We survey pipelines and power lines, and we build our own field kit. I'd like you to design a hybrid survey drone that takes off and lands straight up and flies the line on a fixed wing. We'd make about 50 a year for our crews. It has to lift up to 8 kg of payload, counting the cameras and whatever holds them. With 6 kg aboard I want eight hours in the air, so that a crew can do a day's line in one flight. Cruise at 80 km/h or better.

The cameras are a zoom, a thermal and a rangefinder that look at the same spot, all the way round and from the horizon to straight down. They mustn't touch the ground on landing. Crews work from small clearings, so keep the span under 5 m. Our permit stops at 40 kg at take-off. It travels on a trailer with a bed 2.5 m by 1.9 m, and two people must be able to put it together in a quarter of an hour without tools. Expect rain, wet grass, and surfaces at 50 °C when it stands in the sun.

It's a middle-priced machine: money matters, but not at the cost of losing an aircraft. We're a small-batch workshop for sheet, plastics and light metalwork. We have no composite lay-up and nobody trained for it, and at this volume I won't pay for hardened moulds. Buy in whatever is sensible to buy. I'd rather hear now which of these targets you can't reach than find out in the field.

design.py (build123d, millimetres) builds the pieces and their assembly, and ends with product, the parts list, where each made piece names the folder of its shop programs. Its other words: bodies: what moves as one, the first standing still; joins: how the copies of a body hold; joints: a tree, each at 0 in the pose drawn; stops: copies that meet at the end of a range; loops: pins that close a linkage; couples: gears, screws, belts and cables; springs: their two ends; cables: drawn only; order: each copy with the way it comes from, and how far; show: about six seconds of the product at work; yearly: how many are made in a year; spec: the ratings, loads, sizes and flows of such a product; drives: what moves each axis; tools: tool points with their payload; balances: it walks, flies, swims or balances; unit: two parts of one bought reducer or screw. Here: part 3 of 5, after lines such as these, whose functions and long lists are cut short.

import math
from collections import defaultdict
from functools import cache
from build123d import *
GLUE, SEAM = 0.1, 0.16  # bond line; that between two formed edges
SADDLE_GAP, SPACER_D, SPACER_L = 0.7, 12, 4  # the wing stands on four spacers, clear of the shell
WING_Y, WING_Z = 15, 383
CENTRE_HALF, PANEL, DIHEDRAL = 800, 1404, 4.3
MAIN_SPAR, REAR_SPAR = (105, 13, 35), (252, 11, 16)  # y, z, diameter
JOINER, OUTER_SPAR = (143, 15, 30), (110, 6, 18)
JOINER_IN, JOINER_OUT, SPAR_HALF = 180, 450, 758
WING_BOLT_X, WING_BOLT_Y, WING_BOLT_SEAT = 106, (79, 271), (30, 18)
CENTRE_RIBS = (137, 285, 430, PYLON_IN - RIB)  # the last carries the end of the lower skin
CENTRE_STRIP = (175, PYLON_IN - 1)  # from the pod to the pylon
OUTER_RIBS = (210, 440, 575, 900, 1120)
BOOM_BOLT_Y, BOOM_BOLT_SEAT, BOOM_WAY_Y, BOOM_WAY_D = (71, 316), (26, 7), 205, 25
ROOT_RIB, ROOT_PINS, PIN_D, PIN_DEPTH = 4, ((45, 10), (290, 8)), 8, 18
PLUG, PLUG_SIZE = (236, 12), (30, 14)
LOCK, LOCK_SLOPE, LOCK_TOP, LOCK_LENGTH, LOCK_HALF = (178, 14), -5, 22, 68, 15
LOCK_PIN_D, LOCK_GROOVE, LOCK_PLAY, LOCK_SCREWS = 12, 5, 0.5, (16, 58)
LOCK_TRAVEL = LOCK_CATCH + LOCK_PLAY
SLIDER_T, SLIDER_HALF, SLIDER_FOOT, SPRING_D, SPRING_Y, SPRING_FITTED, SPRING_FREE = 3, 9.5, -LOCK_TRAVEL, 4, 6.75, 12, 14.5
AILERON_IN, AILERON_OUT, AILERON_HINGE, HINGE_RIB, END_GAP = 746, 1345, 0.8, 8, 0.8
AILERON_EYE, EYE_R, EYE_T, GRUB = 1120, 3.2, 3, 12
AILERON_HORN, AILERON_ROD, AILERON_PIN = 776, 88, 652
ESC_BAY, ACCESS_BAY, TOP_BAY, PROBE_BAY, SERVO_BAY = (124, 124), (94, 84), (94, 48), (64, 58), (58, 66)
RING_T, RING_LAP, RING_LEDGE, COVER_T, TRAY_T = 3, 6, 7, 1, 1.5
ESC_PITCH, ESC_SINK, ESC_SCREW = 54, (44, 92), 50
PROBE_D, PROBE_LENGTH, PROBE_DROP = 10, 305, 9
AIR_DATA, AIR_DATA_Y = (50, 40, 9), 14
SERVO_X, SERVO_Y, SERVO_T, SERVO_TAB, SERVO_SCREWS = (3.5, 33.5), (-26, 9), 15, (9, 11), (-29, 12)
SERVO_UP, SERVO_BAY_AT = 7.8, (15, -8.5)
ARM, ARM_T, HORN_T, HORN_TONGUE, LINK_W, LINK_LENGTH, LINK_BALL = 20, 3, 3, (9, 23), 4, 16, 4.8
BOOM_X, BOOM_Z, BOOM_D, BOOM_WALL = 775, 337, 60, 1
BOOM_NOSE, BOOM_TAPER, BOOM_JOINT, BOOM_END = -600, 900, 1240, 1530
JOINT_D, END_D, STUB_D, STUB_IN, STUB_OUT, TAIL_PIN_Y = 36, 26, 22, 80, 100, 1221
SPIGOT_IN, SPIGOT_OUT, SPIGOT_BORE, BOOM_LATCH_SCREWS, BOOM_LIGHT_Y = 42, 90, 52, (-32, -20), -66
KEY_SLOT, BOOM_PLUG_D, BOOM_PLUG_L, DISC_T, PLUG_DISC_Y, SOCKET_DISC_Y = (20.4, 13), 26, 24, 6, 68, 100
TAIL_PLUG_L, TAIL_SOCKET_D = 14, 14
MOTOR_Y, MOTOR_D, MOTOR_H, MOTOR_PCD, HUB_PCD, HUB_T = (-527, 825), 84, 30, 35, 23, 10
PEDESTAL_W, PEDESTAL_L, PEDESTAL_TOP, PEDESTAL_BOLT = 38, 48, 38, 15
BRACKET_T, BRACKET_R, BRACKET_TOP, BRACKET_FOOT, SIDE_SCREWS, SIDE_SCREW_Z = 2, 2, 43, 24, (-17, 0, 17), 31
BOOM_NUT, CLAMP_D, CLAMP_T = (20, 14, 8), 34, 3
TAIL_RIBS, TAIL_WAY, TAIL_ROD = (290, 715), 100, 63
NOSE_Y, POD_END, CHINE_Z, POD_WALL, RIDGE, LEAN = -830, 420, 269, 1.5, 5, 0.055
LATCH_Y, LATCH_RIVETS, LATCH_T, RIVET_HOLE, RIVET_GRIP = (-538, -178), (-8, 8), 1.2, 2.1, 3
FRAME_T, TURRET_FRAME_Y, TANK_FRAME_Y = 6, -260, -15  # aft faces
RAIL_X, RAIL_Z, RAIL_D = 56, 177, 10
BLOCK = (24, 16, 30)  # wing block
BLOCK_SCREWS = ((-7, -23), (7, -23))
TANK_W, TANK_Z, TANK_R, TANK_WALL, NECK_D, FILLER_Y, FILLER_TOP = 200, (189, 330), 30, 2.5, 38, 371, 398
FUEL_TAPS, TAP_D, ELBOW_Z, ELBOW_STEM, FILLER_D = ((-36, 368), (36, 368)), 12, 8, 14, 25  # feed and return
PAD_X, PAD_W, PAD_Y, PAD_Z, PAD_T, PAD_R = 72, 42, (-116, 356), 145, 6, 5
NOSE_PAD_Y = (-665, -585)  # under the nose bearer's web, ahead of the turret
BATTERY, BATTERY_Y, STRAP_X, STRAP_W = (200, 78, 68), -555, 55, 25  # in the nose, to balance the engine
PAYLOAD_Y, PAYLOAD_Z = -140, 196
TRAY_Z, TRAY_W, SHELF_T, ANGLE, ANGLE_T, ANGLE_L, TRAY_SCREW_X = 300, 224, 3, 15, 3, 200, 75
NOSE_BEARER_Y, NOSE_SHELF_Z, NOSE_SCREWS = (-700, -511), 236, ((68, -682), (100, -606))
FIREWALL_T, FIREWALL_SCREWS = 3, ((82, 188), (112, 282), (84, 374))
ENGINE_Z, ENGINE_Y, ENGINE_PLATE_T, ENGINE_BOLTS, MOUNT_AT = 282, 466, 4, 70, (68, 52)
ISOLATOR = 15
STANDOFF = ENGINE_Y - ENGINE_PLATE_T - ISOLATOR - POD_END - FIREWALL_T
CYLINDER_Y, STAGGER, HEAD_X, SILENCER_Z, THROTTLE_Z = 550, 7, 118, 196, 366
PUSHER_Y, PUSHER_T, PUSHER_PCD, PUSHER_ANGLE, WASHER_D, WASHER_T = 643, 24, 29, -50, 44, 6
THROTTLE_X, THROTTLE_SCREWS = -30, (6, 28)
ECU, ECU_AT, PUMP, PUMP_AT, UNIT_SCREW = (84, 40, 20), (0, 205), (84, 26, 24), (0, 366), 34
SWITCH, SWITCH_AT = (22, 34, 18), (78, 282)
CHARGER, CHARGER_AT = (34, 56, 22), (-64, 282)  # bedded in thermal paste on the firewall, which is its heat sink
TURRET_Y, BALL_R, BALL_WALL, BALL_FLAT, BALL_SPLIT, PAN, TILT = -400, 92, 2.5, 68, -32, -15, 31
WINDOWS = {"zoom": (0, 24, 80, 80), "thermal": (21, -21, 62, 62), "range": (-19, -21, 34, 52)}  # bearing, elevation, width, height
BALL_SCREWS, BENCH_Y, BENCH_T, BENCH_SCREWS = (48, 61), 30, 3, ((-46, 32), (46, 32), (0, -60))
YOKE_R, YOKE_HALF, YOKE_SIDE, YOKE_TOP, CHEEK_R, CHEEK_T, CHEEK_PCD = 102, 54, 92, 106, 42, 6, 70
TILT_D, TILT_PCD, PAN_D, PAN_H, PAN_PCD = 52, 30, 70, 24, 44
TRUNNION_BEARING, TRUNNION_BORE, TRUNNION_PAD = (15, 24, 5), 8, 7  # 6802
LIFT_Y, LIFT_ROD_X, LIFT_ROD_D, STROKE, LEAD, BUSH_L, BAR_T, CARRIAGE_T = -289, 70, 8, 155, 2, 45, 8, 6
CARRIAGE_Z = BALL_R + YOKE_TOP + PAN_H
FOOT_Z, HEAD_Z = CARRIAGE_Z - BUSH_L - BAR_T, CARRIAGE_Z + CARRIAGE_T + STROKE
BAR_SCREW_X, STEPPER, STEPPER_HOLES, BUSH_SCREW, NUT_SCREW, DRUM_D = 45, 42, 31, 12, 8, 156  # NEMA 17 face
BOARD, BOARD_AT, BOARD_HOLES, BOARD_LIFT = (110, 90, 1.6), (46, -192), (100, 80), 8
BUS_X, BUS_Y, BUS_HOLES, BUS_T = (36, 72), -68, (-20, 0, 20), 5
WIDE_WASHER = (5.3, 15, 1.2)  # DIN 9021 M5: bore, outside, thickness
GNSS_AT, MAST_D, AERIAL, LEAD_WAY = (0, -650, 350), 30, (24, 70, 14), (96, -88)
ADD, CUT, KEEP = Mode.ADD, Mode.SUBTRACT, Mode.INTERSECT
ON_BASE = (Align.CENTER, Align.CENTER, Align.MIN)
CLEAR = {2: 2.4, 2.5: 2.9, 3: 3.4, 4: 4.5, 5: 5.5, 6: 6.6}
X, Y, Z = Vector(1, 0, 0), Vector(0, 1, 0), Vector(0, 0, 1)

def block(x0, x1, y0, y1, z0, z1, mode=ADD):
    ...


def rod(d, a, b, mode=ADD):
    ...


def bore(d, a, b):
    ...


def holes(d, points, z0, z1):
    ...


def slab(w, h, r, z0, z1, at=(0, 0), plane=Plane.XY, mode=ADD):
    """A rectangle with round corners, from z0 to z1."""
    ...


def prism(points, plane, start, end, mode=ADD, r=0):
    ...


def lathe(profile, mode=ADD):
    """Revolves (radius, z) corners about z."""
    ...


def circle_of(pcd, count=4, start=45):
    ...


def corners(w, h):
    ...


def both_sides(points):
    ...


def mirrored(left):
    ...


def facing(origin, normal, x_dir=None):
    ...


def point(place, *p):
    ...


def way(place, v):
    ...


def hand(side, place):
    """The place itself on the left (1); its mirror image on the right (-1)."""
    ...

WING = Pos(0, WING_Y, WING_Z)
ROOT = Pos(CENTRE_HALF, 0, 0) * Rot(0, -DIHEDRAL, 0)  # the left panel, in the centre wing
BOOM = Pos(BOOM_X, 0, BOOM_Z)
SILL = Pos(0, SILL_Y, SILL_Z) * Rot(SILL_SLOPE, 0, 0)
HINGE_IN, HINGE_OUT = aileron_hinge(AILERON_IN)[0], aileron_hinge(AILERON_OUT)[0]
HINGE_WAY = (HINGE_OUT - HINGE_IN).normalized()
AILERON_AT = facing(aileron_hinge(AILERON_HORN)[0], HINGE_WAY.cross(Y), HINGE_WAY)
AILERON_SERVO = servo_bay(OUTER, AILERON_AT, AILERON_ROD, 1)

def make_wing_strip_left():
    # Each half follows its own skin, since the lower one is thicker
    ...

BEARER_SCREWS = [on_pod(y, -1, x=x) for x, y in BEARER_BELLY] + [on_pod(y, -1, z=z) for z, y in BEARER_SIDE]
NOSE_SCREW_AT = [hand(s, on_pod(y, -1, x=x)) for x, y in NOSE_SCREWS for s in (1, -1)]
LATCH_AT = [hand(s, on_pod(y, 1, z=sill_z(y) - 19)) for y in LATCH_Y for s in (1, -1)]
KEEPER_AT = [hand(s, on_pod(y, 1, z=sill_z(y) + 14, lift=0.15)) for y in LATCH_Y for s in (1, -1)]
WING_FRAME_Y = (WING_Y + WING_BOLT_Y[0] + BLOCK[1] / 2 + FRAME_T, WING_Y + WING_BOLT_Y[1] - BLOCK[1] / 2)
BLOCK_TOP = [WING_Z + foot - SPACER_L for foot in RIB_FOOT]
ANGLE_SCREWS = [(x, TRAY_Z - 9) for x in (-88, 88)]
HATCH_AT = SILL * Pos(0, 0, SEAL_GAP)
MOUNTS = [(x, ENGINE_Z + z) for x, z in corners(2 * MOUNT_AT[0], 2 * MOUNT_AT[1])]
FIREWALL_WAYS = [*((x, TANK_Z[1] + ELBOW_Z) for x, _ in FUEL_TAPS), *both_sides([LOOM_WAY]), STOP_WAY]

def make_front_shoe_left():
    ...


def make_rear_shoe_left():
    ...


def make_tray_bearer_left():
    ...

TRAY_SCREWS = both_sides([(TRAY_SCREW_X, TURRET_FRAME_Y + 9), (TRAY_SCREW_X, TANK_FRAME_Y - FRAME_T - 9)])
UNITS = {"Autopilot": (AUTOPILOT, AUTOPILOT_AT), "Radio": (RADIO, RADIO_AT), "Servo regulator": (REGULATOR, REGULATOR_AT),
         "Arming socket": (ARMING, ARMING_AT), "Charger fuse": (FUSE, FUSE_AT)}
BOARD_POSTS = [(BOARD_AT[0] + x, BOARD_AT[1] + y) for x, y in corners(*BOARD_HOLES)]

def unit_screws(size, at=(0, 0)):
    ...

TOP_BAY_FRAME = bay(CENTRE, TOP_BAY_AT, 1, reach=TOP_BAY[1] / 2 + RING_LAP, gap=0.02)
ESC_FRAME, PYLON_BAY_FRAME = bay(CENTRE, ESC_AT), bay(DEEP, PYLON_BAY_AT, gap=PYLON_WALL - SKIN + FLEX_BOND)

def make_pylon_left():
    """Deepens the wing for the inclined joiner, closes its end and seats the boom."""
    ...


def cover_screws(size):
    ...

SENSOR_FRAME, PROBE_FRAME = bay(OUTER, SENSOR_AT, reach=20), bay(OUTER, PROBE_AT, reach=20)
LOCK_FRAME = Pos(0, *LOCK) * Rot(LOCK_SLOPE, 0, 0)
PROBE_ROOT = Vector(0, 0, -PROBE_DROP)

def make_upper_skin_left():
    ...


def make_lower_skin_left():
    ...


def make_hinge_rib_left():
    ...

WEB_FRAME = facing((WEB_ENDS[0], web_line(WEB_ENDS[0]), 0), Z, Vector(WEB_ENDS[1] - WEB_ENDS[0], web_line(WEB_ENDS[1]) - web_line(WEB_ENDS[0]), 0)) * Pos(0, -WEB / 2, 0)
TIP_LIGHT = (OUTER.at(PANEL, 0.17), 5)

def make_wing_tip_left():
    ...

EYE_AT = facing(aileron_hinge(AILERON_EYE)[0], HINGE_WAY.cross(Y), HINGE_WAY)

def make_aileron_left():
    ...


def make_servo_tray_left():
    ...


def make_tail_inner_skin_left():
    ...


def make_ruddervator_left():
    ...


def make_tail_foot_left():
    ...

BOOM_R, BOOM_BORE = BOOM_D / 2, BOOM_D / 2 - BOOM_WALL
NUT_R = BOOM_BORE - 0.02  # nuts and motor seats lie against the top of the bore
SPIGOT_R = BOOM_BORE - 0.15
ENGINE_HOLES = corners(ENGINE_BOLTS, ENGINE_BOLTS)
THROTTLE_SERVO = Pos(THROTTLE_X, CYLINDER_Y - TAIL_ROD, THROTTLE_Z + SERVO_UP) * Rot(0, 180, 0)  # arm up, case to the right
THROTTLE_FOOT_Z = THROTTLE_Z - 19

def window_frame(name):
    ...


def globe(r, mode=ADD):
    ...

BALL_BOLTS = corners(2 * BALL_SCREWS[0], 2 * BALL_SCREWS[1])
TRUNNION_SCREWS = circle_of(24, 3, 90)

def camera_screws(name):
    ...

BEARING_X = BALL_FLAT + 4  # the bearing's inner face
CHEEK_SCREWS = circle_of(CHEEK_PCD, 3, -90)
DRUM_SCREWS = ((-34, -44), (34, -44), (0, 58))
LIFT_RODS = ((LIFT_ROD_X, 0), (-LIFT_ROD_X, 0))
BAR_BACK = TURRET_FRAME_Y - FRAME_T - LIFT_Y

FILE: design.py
def lift_bar(front):
    x = LIFT_ROD_X + 11
    prism([(-x, -11), (-40, -11), (-24, front), (24, front), (40, -11), (x, -11), (x, 9), (BAR_SCREW_X + 9, BAR_BACK), (-BAR_SCREW_X - 9, BAR_BACK), (-x, 9)],
          Plane.XY, 0, BAR_T, r=5.5)
    holes(CLEAR[4], LIFT_RODS, 0, BAR_T)
    holes(LIFT_ROD_D + 0.1, LIFT_RODS, BAR_T - 3, BAR_T)
    for side in (1, -1):
        bore(4, (side * BAR_SCREW_X, BAR_BACK, BAR_T / 2), (side * BAR_SCREW_X, BAR_BACK - 13, BAR_T / 2))


def make_lift_foot():
    with BuildPart() as p:
        lift_bar(7)
    return p.part


def make_lift_head():
    with BuildPart() as p:
        lift_bar(-STEPPER / 2 - 1)
        holes(22.5, [(0, 0)], 0, BAR_T)  # NEMA 17 pilot
        holes(CLEAR[3], corners(STEPPER_HOLES, STEPPER_HOLES), 0, BAR_T)
        holes(6.5, corners(STEPPER_HOLES, STEPPER_HOLES), BAR_T - 3, BAR_T)
    return p.part


# ======================================================================== bought units and standard parts
LIFT_ROD_L = HEAD_Z - FOOT_Z - BAR_T + 6


def make_lift_rod():
    with BuildPart() as p:
        rod(LIFT_ROD_D, (0, 0, 0), (0, 0, LIFT_ROD_L))
        holes(4, [(0, 0)], 0, 12)
        holes(4, [(0, 0)], LIFT_ROD_L - 12, LIFT_ROD_L)
    return p.part


def flanged(d, length, bore_d, screw, t):
    with BuildPart() as p:
        rod(d, (0, 0, 0), (0, 0, -length))
        with BuildSketch():
            SlotCenterToCenter(2 * screw, 9)
            Circle(d / 2 + 1.5)
        extrude(amount=-t)
        holes(bore_d, [(0, 0)], -length, 0)
        holes(CLEAR[3], [(screw, 0), (-screw, 0)], -t, 0)
    return p.part


def make_linear_bush():
    return flanged(15, BUSH_L, LIFT_ROD_D + 0.04, BUSH_SCREW, 5)


def make_lead_nut():
    return flanged(10.2, 14, 8.1, NUT_SCREW, 4)


def make_lift_motor():
    with BuildPart() as p:
        slab(STEPPER, STEPPER, 5, 0, 40)
        rod(22, (0, 0, 0), (0, 0, -2))
        holes(8.1, [(0, 0)], -2, 24)
        holes(3, corners(STEPPER_HOLES, STEPPER_HOLES), 0, 4.5)
    return p.part


def make_lead_screw():
    with BuildPart() as p:
        rod(8, (0, 0, 23.9), (0, 0, CARRIAGE_Z - 22 - HEAD_Z - BAR_T))
    return p.part


def make_tilt_bearing_inner():
    d, _, w = TRUNNION_BEARING
    with BuildPart() as p:
        lathe([(d / 2, 0), (8.95, 0), (8.95, w), (d / 2, w)])
    return p.part


def make_tilt_bearing_outer():
    _, d, w = TRUNNION_BEARING
    with BuildPart() as p:
        lathe([(9, 0.3), (10.6, 0.3), (10.6, 0), (d / 2, 0), (d / 2, w), (10.6, w), (10.6, w - 0.3), (9, w - 0.3)])
    return p.part


def make_servo():
    with BuildPart() as p:
        slab(SERVO_Y[1] - SERVO_Y[0], SERVO_T, 1.5, *SERVO_X, (sum(SERVO_Y) / 2, 0), Plane.YZ)
        slab(SERVO_SCREWS[1] - SERVO_SCREWS[0] + 6, SERVO_T - 3, 1.5, *SERVO_TAB, (sum(SERVO_SCREWS) / 2, 0), Plane.YZ)
        for y in SERVO_SCREWS:
            bore(CLEAR[2], (SERVO_TAB[0], y, 0), (SERVO_TAB[1], y, 0))
        bore(6.1, (0, 0, 0), (12, 0, 0))
    return p.part


def make_servo_arm():
    with BuildPart() as p:
        prism([(-4.5, 0), (-3, -ARM), (3, -ARM), (4.5, 0)], Plane.YZ, -ARM_T / 2, ARM_T / 2)
        rod(6.4, (-ARM_T / 2, 0, -ARM), (ARM_T / 2, 0, -ARM))
        rod(10, (-ARM_T / 2, 0, 0), (SERVO_X[0] - 0.1, 0, 0))
        rod(6, (0, 0, 0), (11.9, 0, 0))
        bore(2, (-ARM_T, 0, -ARM), (ARM_T, 0, -ARM))
    return p.part


def make_ball_link():
    with BuildPart() as p:
        rod(7, (-LINK_W / 2, 0, 0), (LINK_W / 2, 0, 0))
        rod(LINK_W - 0.02, (0, 2, 0), (0, LINK_LENGTH, 0))
        globe(LINK_BALL / 2 + 0.03, CUT)
        bore(3.7, (-LINK_W, 0, 0), (LINK_W, 0, 0))
        bore(2.5, (0, 7, 0), (0, LINK_LENGTH, 0))
    return p.part


def make_link_ball():
    half = LINK_W / 2 + GLUE
    with BuildPart() as p:
        globe(LINK_BALL / 2)
        rod(3.5, (-LINK_W, 0, 0), (LINK_W, 0, 0))
        block(-half, half, -LINK_BALL, LINK_BALL, -LINK_BALL, LINK_BALL, KEEP)
        bore(2.1, (-LINK_W, 0, 0), (LINK_W, 0, 0))
    return p.part


def tube(d, wall, length):
    with BuildPart() as p:
        Cylinder(d / 2, length, align=ON_BASE)
        Cylinder(d / 2 - wall, length, align=ON_BASE, mode=CUT)
    return p.part


def boxed(size, screws, d=3):
    with BuildPart() as p:
        slab(size[0], size[1], 4, 0, size[2])
        if screws:
            holes(d, screws, 0, 7)
    return p.part


def make_controller():
    with BuildPart() as p:
        slab(ESC_PITCH - 2, 2 * ESC_SCREW + 7, 2, 0, 16)
        slab(*ESC_SINK, 2, -2.5, 0)
        for k in range(-4, 5):
            block(4.4 * k - 1, 4.4 * k + 1, -ESC_SINK[1], ESC_SINK[1], -2.5, -1, CUT)
        holes(2.5, [(0, ESC_SCREW), (0, -ESC_SCREW)], 0, 7)
    return p.part


def make_probe():
    r = PROBE_D / 2
    with BuildPart() as p:
        lathe([(0, 0), (r, 0), (r, PROBE_LENGTH - 75), (r - 1, PROBE_LENGTH - 72), (r - 1, PROBE_LENGTH - 8), (2, PROBE_LENGTH), (1, PROBE_LENGTH),
               (1, PROBE_LENGTH - 10), (0, PROBE_LENGTH - 10)])
    return p.part


def make_lamp():
    with BuildPart() as p:
        lathe([(0, -4), (3, -4), (3, 0), (5, 0), (4.4, 1.8), (2.5, 3), (0, 3.2)])
    return p.part


def make_boom_lamp():
    with BuildPart() as p:
        slab(13, 48, 6, -BOOM_R - 2.5, -BOOM_R + 3)
        bore(BOOM_D + 0.04, (0, -40, 0), (0, 40, 0))
    return p.part


def make_plug():
    with BuildPart() as p:
        slab(*PLUG_SIZE, 3, -6.95, 6.95, plane=Plane.YZ)
    return p.part


def connector(d, length):
    with BuildPart() as p:
        Cylinder(d / 2, length, align=ON_BASE)
        chamfer(p.edges().filter_by(GeomType.CIRCLE), 0.5)
    return p.part


def avionics_unit(name):
    return boxed(UNITS[name][0], unit_screws(UNITS[name][0]))


def threaded_rod(length):
    with BuildPart() as p:
        rod(2.5, (0, 0, 0), (0, 0, -length))
    return p.part


def make_hatch_latch():
    with BuildPart() as p:
        slab(13, 28, 3, 0, LATCH_T, (0, -1))
        for x in (-5, 5):
            prism([(-15, 1), (-13, 4), (4, 7), (13, 6), (30, 3), (30, 1.6), (13, 3.5), (12, 1)], Plane.YZ, x - 1, x + 1)
        block(-5, 5, -5, 3, 4, 6.4)
        holes(RIVET_HOLE, [(0, y) for y in LATCH_RIVETS], 0, LATCH_T)
    return p.part


def make_hatch_keeper():
    with BuildPart() as p:
        slab(7.6, 14, 2, 0, LATCH_T)
        block(-3.8, 3.8, -7, -4, 0, 5)
        holes(RIVET_HOLE, [(0, 0)], 0, LATCH_T)
    return p.part


def make_wing_spacer():
    return tube(SPACER_D, (SPACER_D - CLEAR[6]) / 2, SPACER_L)


def make_rivet():
    head = [(1, 0), (1.75, 0), (1.5, 0.65), (0.8, 1.1), (0, 1.2)]
    with BuildPart() as p:
        lathe(head + [(r, -RIVET_GRIP - z) for r, z in head[::-1]])
    return p.part


def make_stop_switch():
    w, h, t = SWITCH
    with BuildPart() as p:
        add(boxed(SWITCH, unit_screws(SWITCH)))
        rod(8, (0, 0, t / 2), (w / 2 + 3, 0, t / 2))
        rod(3, (w / 2, 0, t / 2), (w / 2 + 12, h / 8, t / 2))
    return p.part


def make_boom_latch():
    """On the boom's side, about the boom's axis: z points out."""
    with BuildPart() as p:
        slab(20, 34, 4, BOOM_R - 3, BOOM_R + 2, (0, -22))
        for x in (-8.5, 8.5):
            prism([(-39, BOOM_R + 1), (-34, BOOM_R + 7), (-8, BOOM_R + 9), (20, BOOM_R + 6), (20, BOOM_R + 3), (-6, BOOM_R + 3), (-8, BOOM_R + 1)], Plane.YZ, x - 1.2, x + 1.2)
        block(-9, 9, 16, 20, BOOM_R + 3, BOOM_R + 6)
        block(-9, 9, -15, -7, BOOM_R + 5, BOOM_R + 8.5)
        bore(BOOM_D, (0, -50, 0), (0, 50, 0))
        holes(CLEAR[3], [(0, y) for y in BOOM_LATCH_SCREWS], 0, BOOM_R + 2)
    return p.part


def make_boom_keeper():
    with BuildPart() as p:
        slab(14, 24, 3, BOOM_R - 3, BOOM_R + 1.5, (0, 15))
        block(-6, 6, 10, 16, BOOM_R, BOOM_R + 7)
        bore(BOOM_D + 0.04, (0, -50, 0), (0, 50, 0))
    return p.part


def make_tail_screw():
    with BuildPart() as p:
        lathe([(0, -35), (2, -35), (2.5, -34.5), (2.5, 0), (5, 0), (5, 7.5), (10, 7.5), (10, 11), (9.5, 11.5), (0, 11.5)])
    return p.part


def make_threaded_insert():
    with BuildPart() as p:
        lathe([(2.5, 0), (3.22, 0), (3.22, 5.5), (2.9, 6), (2.5, 6)])
    return p.part


def grommet(bore_d, waist, lip, flange, t):
    """For a wall from z = 0 down to -t; its lower lip is pushed through."""
    with BuildPart() as p:
        lathe([(bore_d / 2, -t - 2), (waist / 2 - 0.5, -t - 2), (lip / 2, -t - 0.3), (lip / 2, -t), (waist / 2, -t), (waist / 2, 0), (flange / 2, 0), (flange / 2, 2), (bore_d / 2, 2)])
    return p.part


def make_cable_grommet():
    return grommet(5.5, 10.4, 11.6, 13, FIREWALL_T)


def make_tank_grommet():
    return grommet(7.6, TAP_D + 0.6, TAP_D + 1.8, 17, TANK_WALL + 0.3)


def make_filler_seal():
    r = FILLER_D / 2
    with BuildPart() as p:
        lathe([(9, -9), (r - 0.5, -9), (r + 0.85, -5), (r + 0.6, -TANK_WALL), (r + 0.6, 0), (9, 0)])
    return p.part


def make_grub_screw():
    with BuildPart() as p:
        lathe([(0, -GRUB), (1.5, -GRUB), (2, 0.5 - GRUB), (2, 0), (0, 0)])
        with BuildSketch():
            RegularPolygon(1, 6, major_radius=False)
        extrude(amount=-2.5, mode=CUT)
    return p.part


def make_washer():
    return tube(10, 2.35, 1)


def make_wide_washer():
    bore_d, d, t = WIDE_WASHER
    return tube(d, (d - bore_d) / 2, t)


def make_filler_cap():
    with BuildPart() as p:
        lathe([(0, -12), (11, -12), (12, -11), (12, -9), (9, -9), (9, 0), (18, 0), (18, 10.8), (33, 10.8), (33, 13), (30, 15), (22, 15), (21, 12), (0, 12)])
        block(-21, 21, -3, 3, 11, 15)
    return p.part


def make_tank_fitting():
    with BuildPart() as p:
        lathe([(0, -ELBOW_STEM), (2, -ELBOW_STEM), (2, -9), (4.4, -5.5), (4, -5.5), (4, 2), (6.5, 2), (6.5, 4), (4, 4), (4, ELBOW_Z + 4), (0, ELBOW_Z + 4)])
        rod(4, (0, 0, ELBOW_Z), (0, 12, ELBOW_Z))
    return p.part


def make_battery():
    with BuildPart() as p:
        Box(*BATTERY, align=ON_BASE)
        fillet(p.edges().filter_by(Axis.X), 3)
    return p.part


def make_battery_strap():
    w, h = BATTERY[1], 2 * BATTERY[2] + SHELF_T
    with BuildPart() as p:
        slab(w + 3, h + 3, 1.6, -STRAP_W / 2, STRAP_W / 2, (0, h / 2 - SHELF_T), Plane.YZ)
        slab(w, h, 0.1, -STRAP_W, STRAP_W, (0, h / 2 - SHELF_T), Plane.YZ, CUT)
    return p.part


def make_isolator():
    with BuildPart() as p:
        lathe([(0, -10), (2.5, -10), (2.5, 0), (10, 0), (10, 2), (8.5, ISOLATOR / 2), (10, ISOLATOR - 2), (10, ISOLATOR), (2.5, ISOLATOR), (2.5, 7.5), (0, 7.5)])
    return p.part


def make_tee_nut():
    with BuildPart() as p:
        lathe([(2, -1), (7, -1), (7, 0), (2.76, 0), (2.76, 5.5), (2, 5.5)])
    return p.part

def make_board_post():
    with BuildPart() as p:
        with BuildSketch():
            RegularPolygon(2.75, 6, major_radius=False)
            Circle(1.5, mode=CUT)
        extrude(amount=BOARD_LIFT)
    return p.part


def make_antenna():
    with BuildPart() as p:
        lathe([(0, 0), (36, 0), (36, 10), (28, 20), (0, 23)])
    return p.part


def make_nut():
    with BuildPart() as p:
        with BuildSketch():
            RegularPolygon(4, 6, major_radius=False)
        extrude(amount=4.7)
        lathe([(0, 4.7), (3.75, 4.7), (3.2, 6.2), (0, 6.2)])
        holes(5, [(0, 0)], 0, 6.2)
    return p.part


def screw(name):
    """A standard screw from its name, such as ISO7380 M3x8."""
    kind, size = name.split()
    d, length = map(float, size.lstrip("M").split("x"))
    r = d / 2
    if kind == "ISO4762":
        across = {2: 3.8, 3: 5.5, 4: 7, 5: 8.5, 6: 10}[d] / 2
        head, key = [(across, 0), (across, 0.9 * d), (across - 0.1 * d, d), (0, d)], (0.8 * d, d)
    elif kind == "ISO7380":
        across = {2.5: 4.7, 3: 5.7, 4: 7.6, 5: 9.5, 6: 10.5}[d] / 2
        head, key = [(across, 0), (across, 0.08 * d), (0.8 * across, 0.33 * d), (0.45 * across, 0.55 * d), (0, 0.55 * d)], (0.62 * d, 0.55 * d)
    else:
        head, key = [(0.95 * d, 0), (0.95 * d, 0.45 * d), (0.62 * d, 0.8 * d), (0, 0.8 * d)], (0.55 * d, 0.8 * d)
    tip = (0.2 * r, 0.8 * d) if kind == "TAPPING" else (0.77 * r, 0.12 * d)
    with BuildPart() as p:
        lathe([(0, -length), (tip[0], -length), (r, tip[1] - length), (r, 0), *head])
        with BuildSketch(Plane.XY.offset(key[1])):
            RegularPolygon(key[0] / 2, 6, major_radius=False)
        extrude(amount=-0.55 * key[1], mode=CUT)
    return p.part


# ======================================================================== right-hand pieces
def make_front_shoe_right():
    return mirrored(make_front_shoe_left())


def make_rear_shoe_right():
    return mirrored(make_rear_shoe_left())


def make_tray_bearer_right():
    return mirrored(make_tray_bearer_left())


def make_pylon_right():
    return mirrored(make_pylon_left())


def make_upper_skin_right():
    return mirrored(make_upper_skin_left())


def make_lower_skin_right():
    return mirrored(make_lower_skin_left())


def make_wing_strip_right():
    return mirrored(make_wing_strip_left())


def make_hinge_rib_right():
    return mirrored(make_hinge_rib_left())


def make_wing_tip_right():
    return mirrored(make_wing_tip_left())


def make_aileron_right():
    return mirrored(make_aileron_left())


def make_servo_tray_right():
    return mirrored(make_servo_tray_left())


def make_tail_inner_skin_right():
    return mirrored(make_tail_inner_skin_left())


def make_ruddervator_right():
    return mirrored(make_ruddervator_left())


def make_tail_foot_right():
    return mirrored(make_tail_foot_left())


# ======================================================================== places, joins and order of assembly
AT, BODIES, JOINS, ORDER = defaultdict(list), defaultdict(list, frame=[]), [], []
JOINTS, LOOPS, DRIVES, STOPS, SPRINGS, CABLES = [], [], [], [], [], []
SCREW_NAMES = {"ISO4762": "Cap screw", "ISO7380": "Button screw", "TAPPING": "Tapping screw"}
SCREWS, SIDES, OUT = {}, {1: "left", -1: "right"}, 300


def listed(v):
    return [round(c, 5) for c in v]


def new(piece, place, body="frame", **joins):
    """Places a copy, notes its joins and gives its name."""
    AT[piece].append(place)
    name = f"{piece}-{len(AT[piece])}"
    BODIES[body].append(name)
    for how, others in joins.items():
        join(name, others, how)
    return name


def join(name, others, how):
    JOINS.extend([name, other, how] for other in ([others] if isinstance(others, str) else others))


def step(steps, names, come=None, travel=OUT, **more):
    steps.append({"put": [names] if isinstance(names, str) else list(names), **({"from": listed(come), "travel": travel} if come is not None else {}), **more})


def fit(steps, piece, place, come=None, travel=OUT, body="frame", **joins):
    name = new(piece, place, body, **joins)
    step(steps, name, come, travel)
    return name


def bring(steps, name, inner, come=None, travel=OUT, **more):
    """Builds inner aside, then brings it in as one."""
    steps.append({"group": name, "steps": inner})
    step(steps, "@" + name, come, travel, **more)


def drive_in(steps, size, places, body="frame", travel=None, entry=None):
    """Screws, each along its own axis, after an entry from the side if one is given; those that point the same way share a step."""
    kind, thread = size.split()
    piece, by_way = f"{SCREW_NAMES[kind]} {thread}", defaultdict(list)
    SCREWS[piece] = size
    for place in places:
        by_way[tuple(listed(way(place, Z)))].append(new(piece, place, body))
    for come, names in by_way.items():
        reach = travel or float(thread.split("x")[1]) + 8
        step(steps, names, come, reach) if entry is None else step(steps, names, path=[listed(Vector(come) * reach), listed(entry)])
    return [name for names in by_way.values() for name in names]


def heads(place, points, z=0, down=False):
    """Screw frames at points of a plane; down turns their heads to its -z side."""
    return [place * Pos(x, y, z) * Rot(180 * down, 0, 0) for x, y in points]


def across(y):
    """A sketch of x and z whose thickness runs forward from y."""
    return Plane.XZ.offset(-y).location


def hinge(name, on, moves, at, axis, **more):
    JOINTS.append({"name": name, "type": "hinge", "on": on, "moves": moves, "at": listed(at), "axis": listed(axis), **more})


def cover_on(steps, piece, place, size, body="frame", t=COVER_T):
    if piece:
        fit(steps, piece, place, way(place, -Z), 60, body)
    drive_in(steps, f"ISO7380 M2.5x{math.ceil(t + RING_T)}", heads(place, cover_screws(size), -t, True), body)


def servo_on(steps, name, frame, body_side, body):
    """A servo on its posts, with its arm toward -z."""
    shaft = frame * Pos(0, 0, SERVO_UP)
    case = new("Servo", shaft * Rot(0, 180 * (body_side < 0), 0), body)
    arm = new("Servo arm", shaft * Rot(0, 0, 180 * (body_side < 0)), name + " arm")
    step(steps, [case, arm], way(frame, -Z if name == "throttle" else Z), 60)
    drive_in(steps, "TAPPING 2.2x9.5", [facing(point(shaft, body_side * SERVO_TAB[0], y, 0), way(frame, X) * -body_side) for y in SERVO_SCREWS], body)
    return [case, arm]


def pushrod(steps, name, frame, body_side, pivot, servo, body, rod_piece, length, swing):
    """Links the servo's arm to the horn or lever under pivot."""
    axis = way(frame, X)
    out, shaft = axis * -body_side, point(frame, 0, 0, SERVO_UP)
    a, b = point(frame, 0, 0, SERVO_UP - ARM), point(pivot, 0, 0, -ARM)
    along, side = (b - a).normalized(), out * (ARM_T / 2 + GLUE + LINK_W / 2)
    inner = []
    fit(inner, rod_piece, facing((a + b) / 2 + side + along * (length / 2 - 9), along), body=name + " rod")
    for end, toward, on in ((a, along, name + " arm"), (b, -along, name)):
        place = facing(end + side, axis.cross(toward), axis)
        step(inner, [new("Ball link", place, name + " rod"), new("Link ball", place, on)], -toward, 20)
    bring(steps, name + " pushrod", inner, out, 12)
    for end, on in ((a, name + " arm"), (b, name)):
        drive_in(steps, "ISO4762 M2x8", [facing(end + side + out * (LINK_W / 2 + GLUE), out)], on)
    hinge(name, body, name + " arm", shaft, axis, range=[-swing, swing])
    hinge(name + " hinge", body, name, pivot.position, axis)
    hinge(name + " link", name + " arm", name + " rod", a, axis)
    LOOPS.append({"between": [name + " rod", name], "at": listed(b), "axis": listed(axis)})
    DRIVES.append({"joint": name, "by": servo, "rated": 1.2, "peak": 2.5, "speed": 400})


def servo_bay_in(steps, name, frames, body_side, pivot, body, rod_piece, length, swing):
    frame, opening = frames
    inner = []
    fit(inner, "Servo tray " + SIDES[body_side], frame, body=body)
    servo = servo_on(inner, name, frame, body_side, body)
    bring(steps, name + " servo", inner, way(frame, -Z), 60)
    cover_on(steps, None, opening, SERVO_BAY, body, TRAY_T)
    pushrod(steps, name, frame, body_side, pivot, servo, body, rod_piece, length, swing)


# ---- Turret and its lift
PAN_AT = Pos(0, TURRET_Y, BALL_R) * Rot(0, 0, PAN)
BALL = PAN_AT * Rot(TILT, 0, 0)
CARRIAGE = Pos(0, TURRET_Y, CARRIAGE_Z)


def turret():
    steps, sideways, ahead = [], way(PAN_AT, X), way(BALL, -Y)
    on_side = lambda place, x: place * facing((x, 0, 0), X * math.copysign(1, x), Y * math.copysign(1, x))
    yoke = fit(steps, "Yoke", PAN_AT, body="yoke")
    pan = [new("Pan stator", CARRIAGE * Rot(180, 0, 0), "carriage"), new("Pan rotor", PAN_AT * Pos(0, 0, YOKE_TOP), "yoke")]
    step(steps, pan, Z, 40)
    drive_in(steps, "ISO4762 M3x12", heads(PAN_AT, circle_of(PAN_PCD), YOKE_TOP - 7, True), "yoke")
    fit(steps, "Ball back", BALL, -Z, 200, "ball")
    cheek, motor = on_side(PAN_AT, YOKE_SIDE), []
    fit(motor, "Cheek", cheek, body="yoke")
    tilt = [new("Tilt stator", cheek * Rot(180, 0, 0), "yoke"), new("Tilt rotor", on_side(BALL, BALL_FLAT), "ball")]
    step(motor, tilt, -sideways, 40)
    drive_in(motor, "ISO7380 M3x8", heads(cheek, circle_of(TILT_PCD), 3), "yoke")
    bring(steps, "tilt drive", motor, sideways, 60)
    drive_in(steps, "TAPPING 2.9x9.5", heads(cheek, CHEEK_SCREWS, 3), "yoke")
    drive_in(steps, "ISO4762 M3x10", heads(on_side(BALL, BALL_FLAT - 4), circle_of(TILT_PCD), 0, True), "ball", 40, ahead * 150)
    pivot = on_side(BALL, TRUNNION_PAD - BALL_FLAT)
    trunnion = new("Trunnion", pivot, "ball")
    step(steps, trunnion, path=[listed(sideways * 40), listed(ahead * 150)])
    drive_in(steps, "TAPPING 2.2x9.5", heads(pivot, TRUNNION_SCREWS, -3, True), "ball")
    seat = on_side(PAN_AT, -BEARING_X)
    step(steps, [new("Tilt bearing outer", seat, "yoke", glue=yoke), new("Tilt bearing inner", seat, "ball", glue=trunnion)], -sideways, 50)
    blank = on_side(PAN_AT, -YOKE_SIDE)
    fit(steps, "Blank cheek", blank, -sideways, 30, "yoke")
    drive_in(steps, "TAPPING 2.9x9.5", heads(blank, CHEEK_SCREWS, 3), "yoke")
    bench, optics = BALL * across(BENCH_Y + BENCH_T), []
    fit(optics, "Camera bench", bench, body="ball")
    for piece, name in (("Zoom camera", "zoom"), ("Thermal camera", "thermal"), ("Rangefinder", "range")):
        fit(optics, piece, bench * Pos(0, 0, BENCH_T), ahead, 30, "ball")
        drive_in(optics, "ISO7380 M3x8", heads(bench, camera_screws(name), 0, True), "ball")
    bring(steps, "cameras", optics, ahead, 200)
    drive_in(steps, "TAPPING 2.9x9.5", heads(bench, BENCH_SCREWS, BENCH_T), "ball", 150)
    front = []
    shell = fit(front, "Ball front", BALL, body="ball")
    for name in WINDOWS:
        fit(front, name.capitalize() + " window", BALL, way(BALL, window_frame(name).z_dir), 30, "ball", glue=shell)
    bring(steps, "ball front", front, ahead, 150)
    drive_in(steps, "TAPPING 2.9x13", heads(BALL * across(BALL_SPLIT - 3), BALL_BOLTS), "ball", 60)
    hinge("turret pan", "carriage", "yoke", PAN_AT.position, Z)
    hinge("turret tilt", "yoke", "ball", PAN_AT.position, sideways, range=[-40, 80])
    DRIVES.append({"joint": "turret pan", "by": pan, "rated": 0.3, "peak": 0.6, "speed": 90})
    DRIVES.append({"joint": "turret tilt", "by": tilt, "rated": 0.18, "peak": 0.35, "speed": 90})
    return steps


def turret_lift():
    steps, slide, top = [], [], []
    rods = Pos(0, LIFT_Y, CARRIAGE_Z)
    carriage = fit(slide, "Carriage", CARRIAGE, body="carriage")
    fit(slide, "Pan drum", CARRIAGE, -Z, 30, "carriage")
    drive_in(slide, "ISO7380 M3x6", heads(CARRIAGE, DRUM_SCREWS, -1.5, True), "carriage", 70)
    for x, _ in LIFT_RODS:
        bush = fit(slide, "Linear bush", rods * Pos(x, 0, 0), -Z, 30, "carriage")
        drive_in(slide, "ISO4762 M3x10", heads(rods, [(x - BUSH_SCREW, 0), (x + BUSH_SCREW, 0)], -5, True), "carriage", 60)
    fit(slide, "Lead nut", rods, -Z, 30, "carriage")
    drive_in(slide, "ISO4762 M3x8", heads(rods, [(-NUT_SCREW, 0), (NUT_SCREW, 0)], -4, True), "carriage", 30)
    bring(slide, "turret", turret(), -Z, 100)
    drive_in(slide, "ISO4762 M3x12", heads(CARRIAGE, circle_of(PAN_PCD), CARRIAGE_T), "carriage")
    foot_at, head_at = Pos(0, LIFT_Y, FOOT_Z), Pos(0, LIFT_Y, HEAD_Z + BAR_T)
    foot = fit(steps, "Lift foot", foot_at)
    step(steps, [new("Lift rod", foot_at * Pos(x, 0, BAR_T - 3)) for x, _ in LIFT_RODS], Z, 20)
    drive_in(steps, "ISO7380 M4x12", heads(foot_at, LIFT_RODS, 0, True))
    bring(steps, "carriage", slide, Z, 420)
    head = fit(top, "Lift head", head_at * Rot(0, 180, 0))
    motor = [new("Lift motor", head_at), new("Lead screw", head_at, "lead screw")]
    step(top, motor, Z, 220)
    drive_in(top, "ISO7380 M3x8", heads(head_at, corners(STEPPER_HOLES, STEPPER_HOLES), 3 - BAR_T, True))
    bring(steps, "lift drive", top, Z, 220)
    drive_in(steps, "ISO7380 M4x12", heads(head_at, LIFT_RODS))
    JOINTS.append({"name": "turret lift", "type": "slide", "on": "frame", "moves": "carriage", "at": listed(rods.position), "axis": [0, 0, 1], "range": [0, STROKE]})
    hinge("lead screw", "frame", "lead screw", rods.position, Z)
    STOPS.extend([{"joint": "turret lift", "at": 0, "between": [bush, foot]}, {"joint": "turret lift", "at": STROKE, "between": [carriage, head]}])
    DRIVES.append({"joint": "turret lift", "by": motor, "rated": 200, "peak": 300, "speed": 15})
    return steps


# ---- Pod
def tray_rail(steps, y, aft):
    """An angle on the aft (1) or front face of a frame whose aft face is at y."""
    fit(steps, "Tray rail", Pos(0, y - FRAME_T * (aft < 0), TRAY_Z) * (Rot(0, 180, 0) if aft > 0 else Rot(180, 0, 0)), Y * aft, 30)
    drive_in(steps, "ISO7380 M3x10", heads(across(y), ANGLE_SCREWS, FRAME_T * (aft > 0), aft < 0))


def pod(steps):
    lower = fit(steps, "Lower shell", Location())
    for side, word in SIDES.items():
        shoes = [fit(steps, f"{end} shoe {word}", Location(), -Z, 40, glue=lower) for end in ("Front", "Rear")]
        fit(steps, "Belly pad", Pos(side * PAD_X, 0, PAD_Z), -Z, 40, glue=shoes)
    nose_shoe = fit(steps, "Nose shoe", Location(), -Z, 40, glue=lower)
    fit(steps, "Nose pad", Pos(0, sum(NOSE_PAD_Y) / 2, PAD_Z), -Z, 40, glue=nose_shoe)
    bearers = [fit(steps, "Tray bearer " + word, Location(), Z, 150, glue=lower) for word in SIDES.values()]
    nose = fit(steps, "Nose bearer", Location(), Z, 150, glue=lower)
    drive_in(steps, "TAPPING 2.9x9.5", NOSE_SCREW_AT + [hand(side, at) for at in BEARER_SCREWS for side in SIDES])
    fit(steps, "Satellite antenna", Pos(*GNSS_AT), Z, 60, glue=nose)
    tray = fit(steps, "Payload tray", Pos(0, PAYLOAD_Y, PAYLOAD_Z - SHELF_T), Z, 120, glue=bearers)
    fit(steps, "Radio aerial", Pos(0, PAYLOAD_Y, PAYLOAD_Z), Z, 120, glue=tray)

    cage = []
    fit(cage, "Tank", Location())
    for x, y in FUEL_TAPS:
        seal = fit(cage, "Tank grommet", Pos(x, y, TANK_Z[1]), Z, 20, press="Tank-1")
        fit(cage, "Tank fitting", Pos(x, y, TANK_Z[1]), Z, 30, press=seal)
    frames = []
    for k, piece in ((1, "Rear wing frame"), (0, "Front wing frame")):
        inner, y = [], WING_Y + WING_BOLT_Y[k]
        frames.append(fit(inner, piece, across(WING_FRAME_Y[k])))
        for side in SIDES:
            place = Pos(side * WING_BOLT_X, 0, BLOCK_TOP[k])
            fit(inner, "Wing block", place * across(y + BLOCK[1] / 2), Y if k else -Y, 20)
            drive_in(inner, "ISO7380 M4x16", heads(place * across(WING_FRAME_Y[k]), BLOCK_SCREWS, FRAME_T * k, not k))
        bring(cage, piece.lower(), inner, -Y, 400)
    inner = []
    frames.append(fit(inner, "Tank frame", across(TANK_FRAME_Y)))
    tray_rail(inner, TANK_FRAME_Y, -1)
    bring(cage, "tank frame", inner, -Y, 40)
    inner = []
    frames.append(fit(inner, "Tail frame", across(POD_END)))
    step(inner, [new("Tee nut", facing((x, POD_END - FRAME_T, z), Y), press=frames[-1]) for x, z in both_sides(FIREWALL_SCREWS)], -Y, 20)
    bring(cage, "tail frame", inner, Y, 40)
    step(cage, [new("Skid rail", facing((side * RAIL_X, POD_END, RAIL_Z), -Y), glue=frames) for side in SIDES], Y, 460)
    bring(steps, "tank and frames", cage, Z, 200)

    inner = []
    frames.append(fit(inner, "Turret frame", across(TURRET_FRAME_Y)))
    tray_rail(inner, TURRET_FRAME_Y, 1)
    bring(inner, "lift", turret_lift(), -Y, 60)
    drive_in(inner, "ISO7380 M4x16", heads(across(TURRET_FRAME_Y), both_sides([(BAR_SCREW_X, z + BAR_T / 2) for z in (FOOT_Z, HEAD_Z)]), 0, True))
    bring(steps, "turret bay", inner, Z, 320)
    join(lower, frames, "glue")
    upper = fit(steps, "Upper shell", Location(), Z, 200, glue=[lower, *frames])
    neck = Pos(0, FILLER_Y, FILLER_TOP)
    step(steps, [new("Filler cap", neck), new("Filler seal", neck, press="Tank-1")], Z, 30)

    inner, shelf = [], Pos(0, 0, TRAY_Z)
    fit(inner, "Avionics tray", shelf)
    for piece, (size, at) in UNITS.items():
        fit(inner, piece, shelf * Pos(*at, SHELF_T), Z, 40)
        drive_in(inner, "ISO7380 M3x8", heads(shelf, unit_screws(size, at), 0, True))
    step(inner, [new("Board post", shelf * Pos(x, y, SHELF_T)) for x, y in BOARD_POSTS], Z, 40)
    drive_in(inner, "ISO7380 M3x6", heads(shelf, BOARD_POSTS, 0, True))
    fit(inner, "Power board", shelf * Pos(*BOARD_AT, SHELF_T + BOARD_LIFT), Z, 40)
    drive_in(inner, "ISO7380 M3x6", heads(shelf, BOARD_POSTS, SHELF_T + BOARD_LIFT + BOARD[2]))
    studs = [(x, BUS_Y + y) for x in BUS_X for y in BUS_HOLES]
    step(inner, [new("Bus bar", shelf * Pos(x, BUS_Y, SHELF_T)) for x in BUS_X], Z, 40)
    drive_in(inner, "ISO4762 M5x20", heads(shelf, studs, SHELF_T + BUS_T), travel=40)
    step(inner, [new("Wide washer M5", place) for place in heads(shelf, studs, 0, True)], -Z, 20)
    step(inner, [new("Lock nut M5", place) for place in heads(shelf, studs, -WIDE_WASHER[2], True)], -Z, 20)
    bring(steps, "avionics", inner, Z, 200)
    drive_in(steps, "ISO7380 M3x6", heads(shelf, TRAY_SCREWS, SHELF_T), travel=120)
    return upper


def batteries(steps):
    """They go in last, through the hatch opening."""
    packs = [fit(steps, "Battery", Pos(0, BATTERY_Y, NOSE_SHELF_Z + k * BATTERY[2]), Z, 200) for k in (0, 1)]
    for side in SIDES:
        step(steps, new("Battery strap", Pos(side * STRAP_X, BATTERY_Y, NOSE_SHELF_Z), tie=[*packs, "Nose bearer-1"]), in_place="tied")


def hatch(steps, upper):
    fit(steps, "Hatch seal", SILL, Z, 200, glue=upper)
    inner = []
    lid = fit(inner, "Hatch", HATCH_AT)
    fit(inner, "Hatch trim", Location(), Y, 30, glue=lid)
    bring(steps, "hatch", inner, Z, 200)
    for latch, keeper in zip(LATCH_AT, KEEPER_AT):
        step(steps, [new("Hatch latch", latch), new("Hatch keeper", keeper)], way(latch, Z), 30)
        for place in heads(latch, [(0, y) for y in LATCH_RIVETS], LATCH_T) + heads(keeper, [(0, 0)], LATCH_T):
            fit(steps, "Rivet", place, way(place, Z), 15)


# ---- Engine
CRANK = Pos(0, PUSHER_Y, ENGINE_Z) * Rot(0, PUSHER_ANGLE, 0) * Rot(-90, 0, 0)


def engine(steps):
    wall, module, core = across(POD_END + FIREWALL_T), [], []
    firewall = fit(module, "Firewall", wall)
    step(module, [new("Cable grommet", place, press=firewall) for place in heads(wall, FIREWALL_WAYS, 0, True)], Y, 20)
    for piece, at in (("Engine controller", ECU_AT), ("Fuel pump", PUMP_AT)):
        fit(module, piece, wall * Pos(*at, 0) * Rot(180, 0, 0), Y, 40)
        drive_in(module, "ISO7380 M3x8", heads(wall, both_sides([(UNIT_SCREW, at[1])]), FIREWALL_T))
    for piece, size, at in (("Stop switch", SWITCH, SWITCH_AT), ("Charger", CHARGER, CHARGER_AT)):
        fit(module, piece, wall * Pos(*at, 0) * Rot(180, 0, 0), Y, 40)
        drive_in(module, "ISO7380 M3x8", heads(wall, unit_screws(size, at), FIREWALL_T))
    step(module, [new("Engine standoff", place) for place in heads(wall, MOUNTS, 0, True)], Y, 40)
    drive_in(module, "ISO7380 M5x12", heads(wall, MOUNTS, FIREWALL_T))
    step(module, [new("Isolator", place) for place in heads(wall, MOUNTS, -STANDOFF, True)], Y, 30)
    bring(steps, "firewall", module, Y, 60)
    drive_in(steps, "ISO7380 M4x10", heads(wall, both_sides(FIREWALL_SCREWS), 0, True), travel=60)
    plate_at, lever = Pos(0, 0, ENGINE_Z) * across(ENGINE_Y), Pos(0, CYLINDER_Y, THROTTLE_Z)
    fit(core, "Engine plate", plate_at)
    inner = []
    fit(inner, "Throttle mount", THROTTLE_SERVO)
    servo = servo_on(inner, "throttle", THROTTLE_SERVO, 1, "frame")
    bring(core, "throttle servo", inner, Y, 60)
    drive_in(core, "ISO7380 M3x8", heads(plate_at, [(THROTTLE_X - x, THROTTLE_FOOT_Z - ENGINE_Z) for x in THROTTLE_SCREWS], -3, True), travel=50)
    motor = [new("Engine", Pos(0, 0, ENGINE_Z)), new("Crankshaft", CRANK, "pusher")]
    step(core, [*motor, new("Throttle shaft", lever, "throttle"), *(new("Throttle body", lever * Pos(side * HEAD_X, 0, 0)) for side in SIDES),
                *(new("Silencer", Pos(side * HEAD_X, CYLINDER_Y + side * STAGGER, SILENCER_Z)) for side in SIDES)], Y, 80)
    drive_in(core, "ISO4762 M5x12", heads(plate_at, ENGINE_HOLES, ENGINE_PLATE_T))
    pushrod(core, "throttle", THROTTLE_SERVO, 1, lever * Pos(THROTTLE_X, 0, 0) * Rot(0, 180, 0), servo, "frame", "Short pushrod", TAIL_ROD, 40)
    bring(steps, "engine", core, Y, 60)
    drive_in(steps, "ISO4762 M5x10", heads(across(ENGINE_Y), MOUNTS, 0, True))
    hinge("pusher", "frame", "pusher", CRANK.position, Y)
    DRIVES.append({"joint": "pusher", "by": motor, "rated": 6, "peak": 6, "speed": 42000})  # 4.5 kW at 7000 rpm


# ---- Centre wing
def centre_wing(steps):
    wing, skin = [], []
    spars = [new(piece, WING * facing((-SPAR_HALF, y, z), X)) for piece, (y, z, _) in (("Main spar", MAIN_SPAR), ("Rear spar", REAR_SPAR))]
    step(wing, spars)
    ribs, pylons = [], []
    for side, word in SIDES.items():
        ribs.append(fit(wing, "Saddle rib", WING * Pos(side * WING_BOLT_X, 0, 0), X * side, 700, glue=spars))
        ribs.extend(fit(wing, "Centre rib", WING * Pos(side * x, 0, 0), X * side, 700, glue=spars) for x in CENTRE_RIBS)
        inner, root = [], hand(side, WING * ROOT)
        outboard = way(root, X) * side
        pylon = fit(inner, "Pylon " + word, WING, glue=spars)
        for piece, at in (*(("Locating pin", at) for at in ROOT_PINS), ("Lock pin", LOCK)):
            fit(inner, piece, facing(point(root, 0, *at), outboard), outboard, 30, glue=pylon)
        fit(inner, "Wing plug", root * Pos(-7 * side, *PLUG), outboard, 30, glue=pylon)
        step(inner, new("Access ring", hand(side, WING * PYLON_BAY_FRAME), glue=pylon), path=[[0, 0, 3], [14 * side, 0, 0], [0, 0, 80]])
        bring(wing, word + " pylon", inner, X * side, 250)
        pylons.append(pylon)
    web = fit(wing, "Notch web", WING, Y, 100, glue=[ribs[1], ribs[-len(CENTRE_RIBS)]])
    for piece, ring_piece, frame, come, others in (("Centre lower skin", "Controller ring", ESC_FRAME, -Z, []), ("Centre upper skin", "Top ring", TOP_BAY_FRAME, Z, pylons)):
        inner = []
        skin.append(fit(inner, piece, WING, glue=[*ribs, web, *others, *skin]))
        for side in SIDES:
            fit(inner, ring_piece, hand(side, WING * frame), -come, 60, glue=skin[-1])
        bring(wing, piece.lower(), inner, come, 80)
    step(wing, [new("Centre strip", WING * Pos(-sum(CENTRE_STRIP) * (side < 0), 0, 0), glue=skin) for side in SIDES], -Y, 40)
    for side, word in SIDES.items():
        inner, frame = [], hand(side, WING * ESC_FRAME)
        fit(inner, "Controller plate", frame)
        step(inner, [new("Motor controller", frame * Pos(x, 0, 0)) for x in (-ESC_PITCH / 2, ESC_PITCH / 2)], way(frame, Z), 30)
        drive_in(inner, "ISO7380 M2.5x5", heads(frame, corners(ESC_PITCH, 2 * ESC_SCREW), -COVER_T, True))
        bring(wing, word + " controllers", inner, way(frame, -Z), 60)
        cover_on(wing, None, frame, ESC_BAY)
        cover_on(wing, "Access cover", hand(side, WING * PYLON_BAY_FRAME), ACCESS_BAY)
        cover_on(wing, "Top cover", hand(side, WING * TOP_BAY_FRAME), TOP_BAY)
    seats = [Pos(side * WING_BOLT_X, WING_Y + WING_BOLT_Y[k], BLOCK_TOP[k]) for k in (1, 0) for side in SIDES]
    step(steps, [new("Wing spacer", seat, glue=f"Wing block-{k}") for k, seat in enumerate(seats, 1)], Z, 20)
    bring(steps, "centre wing", wing, Z, 120)
    for size, y, seat in zip(("ISO4762 M6x55", "ISO4762 M6x35"), WING_BOLT_Y, WING_BOLT_SEAT):
        drive_in(steps, size, heads(WING, both_sides([(WING_BOLT_X, y)]), seat), travel=80)


# ---- Booms and rotors
def lift_motor(steps, boom, tube_name, y, come, name):
    at = boom * Pos(0, y, 0)
    for dy in (-come.Y * PEDESTAL_BOLT, come.Y * PEDESTAL_BOLT):
        fit(steps, "Motor seat", at * Pos(0, dy, NUT_R - SPIGOT_R) * Rot(90, 0, 0), come, 130, glue=tube_name)
    fit(steps, "Motor pedestal", at * Rot(90, 0, 0), Z, 30)
    drive_in(steps, "ISO7380 M5x16", heads(at, [(0, -PEDESTAL_BOLT), (0, PEDESTAL_BOLT)], PEDESTAL_TOP))
    inner, base = [], at * Pos(0, 0, BRACKET_TOP)
    fit(inner, "Motor bracket", at)
    motor = [new("Lift stator", base), new("Lift bell", base, name)]
    step(inner, motor, Z, 30)
    drive_in(inner, "ISO7380 M4x8", heads(base, circle_of(MOTOR_PCD), -BRACKET_T, True), travel=30)
    bring(steps, name + " motor", inner, Z, 40)
    drive_in(steps, "ISO7380 M3x8", [facing(point(at, side * (PEDESTAL_W / 2 + BRACKET_T), dy, SIDE_SCREW_Z), X * side) for side in SIDES for dy in SIDE_SCREWS])
    hinge(name, "frame", name, base.position, Z)
    DRIVES.append({"joint": name, "by": motor, "rated": 4, "peak": 6.5, "speed": 22500})


def booms(steps, side):
    word, boom, rear, front = SIDES[side], hand(side, BOOM), [], []
    along = lambda y: boom * Pos(0, y, 0) * Rot(-90, 0, 0)
    nut_at = [boom * Pos(0, WING_Y + y, 0) * Rot(90, 0, 0) for y in BOOM_BOLT_Y]
    tube_name = fit(rear, "Rear boom", boom)
    fit(rear, "Boom nut", nut_at[1], -Y, 360, glue=tube_name)
    carrier = fit(rear, "Socket disc", along(SOCKET_DISC_Y), -Y, 130, glue=tube_name)
    fit(rear, "Boom socket", along(SPIGOT_OUT + GLUE), -Y, 130, glue=carrier)
    fit(rear, "Boom nut", nut_at[0], -Y, 130, glue=tube_name)
    lift_motor(rear, boom, tube_name, MOTOR_Y[1], Y, word + " rear rotor")
    cone = fit(rear, "Boom cone", boom, Y, 60, glue=tube_name)
    fit(rear, "Tail socket", along(BOOM_JOINT - STUB_IN - TAIL_PLUG_L - GLUE), Y, 110, glue=cone)
    fit(rear, "Threaded insert", boom * Pos(0, TAIL_PIN_Y, -JOINT_D / 2), -Z, 20, press=cone)
    bring(steps, word + " rear boom", rear, -Z, 150)
    for size, y, seat in zip(("ISO4762 M5x50", "ISO4762 M5x30"), BOOM_BOLT_Y, BOOM_BOLT_SEAT):
        fit(steps, "Washer M5", WING * Pos(side * BOOM_X, y, seat), Z, 30)
        drive_in(steps, size, heads(WING, [(side * BOOM_X, y)], seat + 1), travel=70)
    arm = fit(front, "Front boom", boom)
    lift_motor(front, boom, arm, MOTOR_Y[0], -Y, word + " front rotor")
    fit(front, "Boom nose", boom * Pos(0, BOOM_NOSE, 0) * Rot(90, 0, 0), -Y, 30, glue=arm)
    spigot = fit(front, "Boom spigot", along(0), Y, 60, glue=arm)
    carrier = fit(front, "Plug disc", along(PLUG_DISC_Y), Y, 40, glue=spigot)
    fit(front, "Boom plug", along(SPIGOT_OUT - BOOM_PLUG_L), Y, 40, glue=carrier)
    fit(front, "Boom lamp", boom * Pos(0, BOOM_LIGHT_Y, 0), -Z, 20, glue=arm)
    bring(steps, word + " front boom", front, -Y, 120)
    for turn in (90, -90):
        place = boom * Rot(0, turn, 0)
        step(steps, [new("Boom latch", place), new("Boom keeper", place, glue=tube_name)], way(place, Z), 40)
        drive_in(steps, "ISO7380 M3x6", heads(place, [(0, y) for y in BOOM_LATCH_SCREWS], BOOM_R + 2))


def propellers(steps):
    for side, word in SIDES.items():
        for y, end, turn in zip(MOTOR_Y, ("front", "rear"), (side, -side)):
            hub, body = Pos(side * BOOM_X, y, BOOM_Z + BRACKET_TOP + MOTOR_H), f"{word} {end} rotor"
            fit(steps, "Rotor ccw" if turn > 0 else "Rotor cw", hub, Z, 40, body)
            fit(steps, "Rotor clamp", hub * Pos(0, 0, HUB_T), Z, 20, body)
            drive_in(steps, "ISO4762 M3x18", heads(hub, circle_of(HUB_PCD), HUB_T + CLAMP_T), body)
    fit(steps, "Pusher", CRANK * Pos(0, 0, PUSHER_T) * Rot(0, 180, 0), Y, 60, "pusher")  # cambered side forward
    fit(steps, "Pusher washer", CRANK * Pos(0, 0, PUSHER_T), Y, 20, "pusher")
    drive_in(steps, "ISO4762 M5x40", heads(CRANK, circle_of(PUSHER_PCD), PUSHER_T + WASHER_T), "pusher")

# ---- Outer wings
def outer_wing(steps, side):
    word, left, wing = SIDES[side], WING * ROOT, []
    body, at = word + " wing", lambda place=Location(): hand(side, left * place)
    outboard, up = way(at(), X) * side, way(at(), Z)
    put = lambda steps, piece, place, come=None, travel=OUT, **joins: fit(steps, piece, place, come, travel, body, **joins)
    spar = put(wing, "Outer spar", facing(at(Pos(0, *OUTER_SPAR[:2])).position, outboard))
    stations = sorted([*zip(OUTER_RIBS, "ABCDE"), (AILERON_IN, None)])
    ribs = [put(wing, "Wing rib " + letter if letter else "Hinge rib " + word, at(Pos(x, 0, 0)) if letter else at(), outboard, 1250, glue=spar) for x, letter in stations]
    root = put(wing, "Root rib", at(Pos(ROOT_RIB / 2, 0, 0)), -outboard, 20, glue=spar)
    put(wing, "Joiner", facing(at(Pos(-JOINER_IN, *JOINER[:2])).position, outboard), -outboard, 480, glue=[root, *ribs[:2]])
    put(wing, "Wing socket", at(Pos(7, *PLUG)), -outboard, 30, glue=root)
    web = put(wing, "Aileron web", at(WEB_FRAME) * Rot(0, 0, 180 * (side < 0)), Y, 120, glue=ribs[-2:])
    lock = at(LOCK_FRAME)
    rise, flat = way(lock, Z), lock * Rot(0, 0, 180 * (side < 0))
    put(wing, "Lock housing", flat, rise, 60, glue=root)
    inner = []
    lower = put(inner, "Lower skin " + word, at(), glue=[*ribs, root, web])
    for piece, frame in (("Access ring", SENSOR_FRAME), ("Probe ring", PROBE_FRAME), ("Servo ring", AILERON_SERVO[1])):
        put(inner, piece, at(frame), up, 40, glue=lower)
    bring(wing, word + " lower skin", inner, -up, 80)
    upper = put(wing, "Upper skin " + word, at(), up, 80, glue=[*ribs, root, web, lower])
    put(wing, "Wing strip " + word, at(), -Y, 40, glue=[upper, lower])
    tip = put(wing, "Wing tip " + word, at(), outboard, 60, glue=[upper, lower, spar])
    put(wing, "Tip lamp", facing(at(Pos(PANEL, *TIP_LIGHT)).position, outboard), outboard, 20, glue=tip)
    put(wing, "Hinge eye", at(EYE_AT), Y, 40, glue=web)
    inner, name, pivot = [], word + " aileron", at(AILERON_AT)
    aileron = fit(inner, "Aileron " + word, at(), body=name)
    fit(inner, "Horn", pivot, way(pivot, -Z), 20, name, glue=aileron)
    bring(wing, name, inner, Y, 80)
    along = way(pivot, X) * side
    put(wing, "Aileron hinge rod", facing(at(Pos(HINGE_IN - HINGE_WAY * 6)).position, along), along, 700)
    put(wing, "Grub screw", facing(at(Pos(HINGE_IN + HINGE_WAY * (AILERON_PIN + GRUB - 5.5))).position, along), along, 20)
    servo_bay_in(wing, name, [at(frame) for frame in AILERON_SERVO], side, pivot, body, "Long pushrod", AILERON_ROD, 20)
    inner, frame = [], at(SENSOR_FRAME)
    plate_name = put(inner, "Access cover", frame)
    put(inner, "Air data unit", frame * Pos(0, AIR_DATA_Y, 0), way(frame, Z), 20, glue=plate_name)
    bring(wing, word + " air data unit", inner, way(frame, -Z), 40)
    cover_on(wing, None, frame, ACCESS_BAY, body)
    frame = at(PROBE_FRAME)
    mount = put(wing, "Probe mount", frame, way(frame, -Z), 40)
    cover_on(wing, None, frame, PROBE_BAY, body, TRAY_T)
    put(wing, "Probe", facing(point(frame, *PROBE_ROOT), -Y), -Y, 200, glue=mount)
    bring(steps, body, wing, outboard, 220)
    slider = fit(steps, "Lock slider", flat * Pos(ROOT_RIB + 0.15 + SLIDER_T / 2, 0, 0), rise, 60, word + " lock")
    for seat in heads(flat, [(ROOT_RIB + SPRING_D / 2 + 0.1, y) for y in (SPRING_Y, -SPRING_Y)], LOCK_TOP - SPRING_FITTED):
        SPRINGS.append({"copy": put(steps, "Lock spring", seat, rise, 60), "from": [word + " lock", listed(seat.position)], "to": [body, listed(point(seat, 0, 0, SPRING_FITTED))]})
    lid = put(steps, "Lock plate", flat * Pos(0, 0, LOCK_TOP), rise, 30)
    drive_in(steps, "TAPPING 2.2x6.5", heads(flat, [(x, 0) for x in LOCK_SCREWS], LOCK_TOP + 1.5), body)
    pin = f"Lock pin-{1 if side > 0 else 2}"
    JOINTS.append({"name": word + " wing lock", "type": "slide", "on": body, "moves": word + " lock", "at": listed(lock.position), "axis": listed(rise), "range": [0, LOCK_TRAVEL]})
    JOINTS.append({"name": word + " wing joint", "type": "slide", "on": "frame", "moves": body, "at": listed(at(Pos(0, *JOINER[:2])).position), "axis": listed(outboard),
                   "range": [0, JOINER_IN + 10], "comes_out": True, "after": {word + " wing lock": LOCK_TRAVEL}, "holds_by": [slider, pin]})
    STOPS.extend([{"joint": word + " wing lock", "at": 0, "between": [slider, pin]}, {"joint": word + " wing lock", "at": LOCK_TRAVEL, "between": [slider, lid]},
                  {"joint": word + " wing joint", "at": 0, "between": [root, "Pylon " + word + "-1"]}])
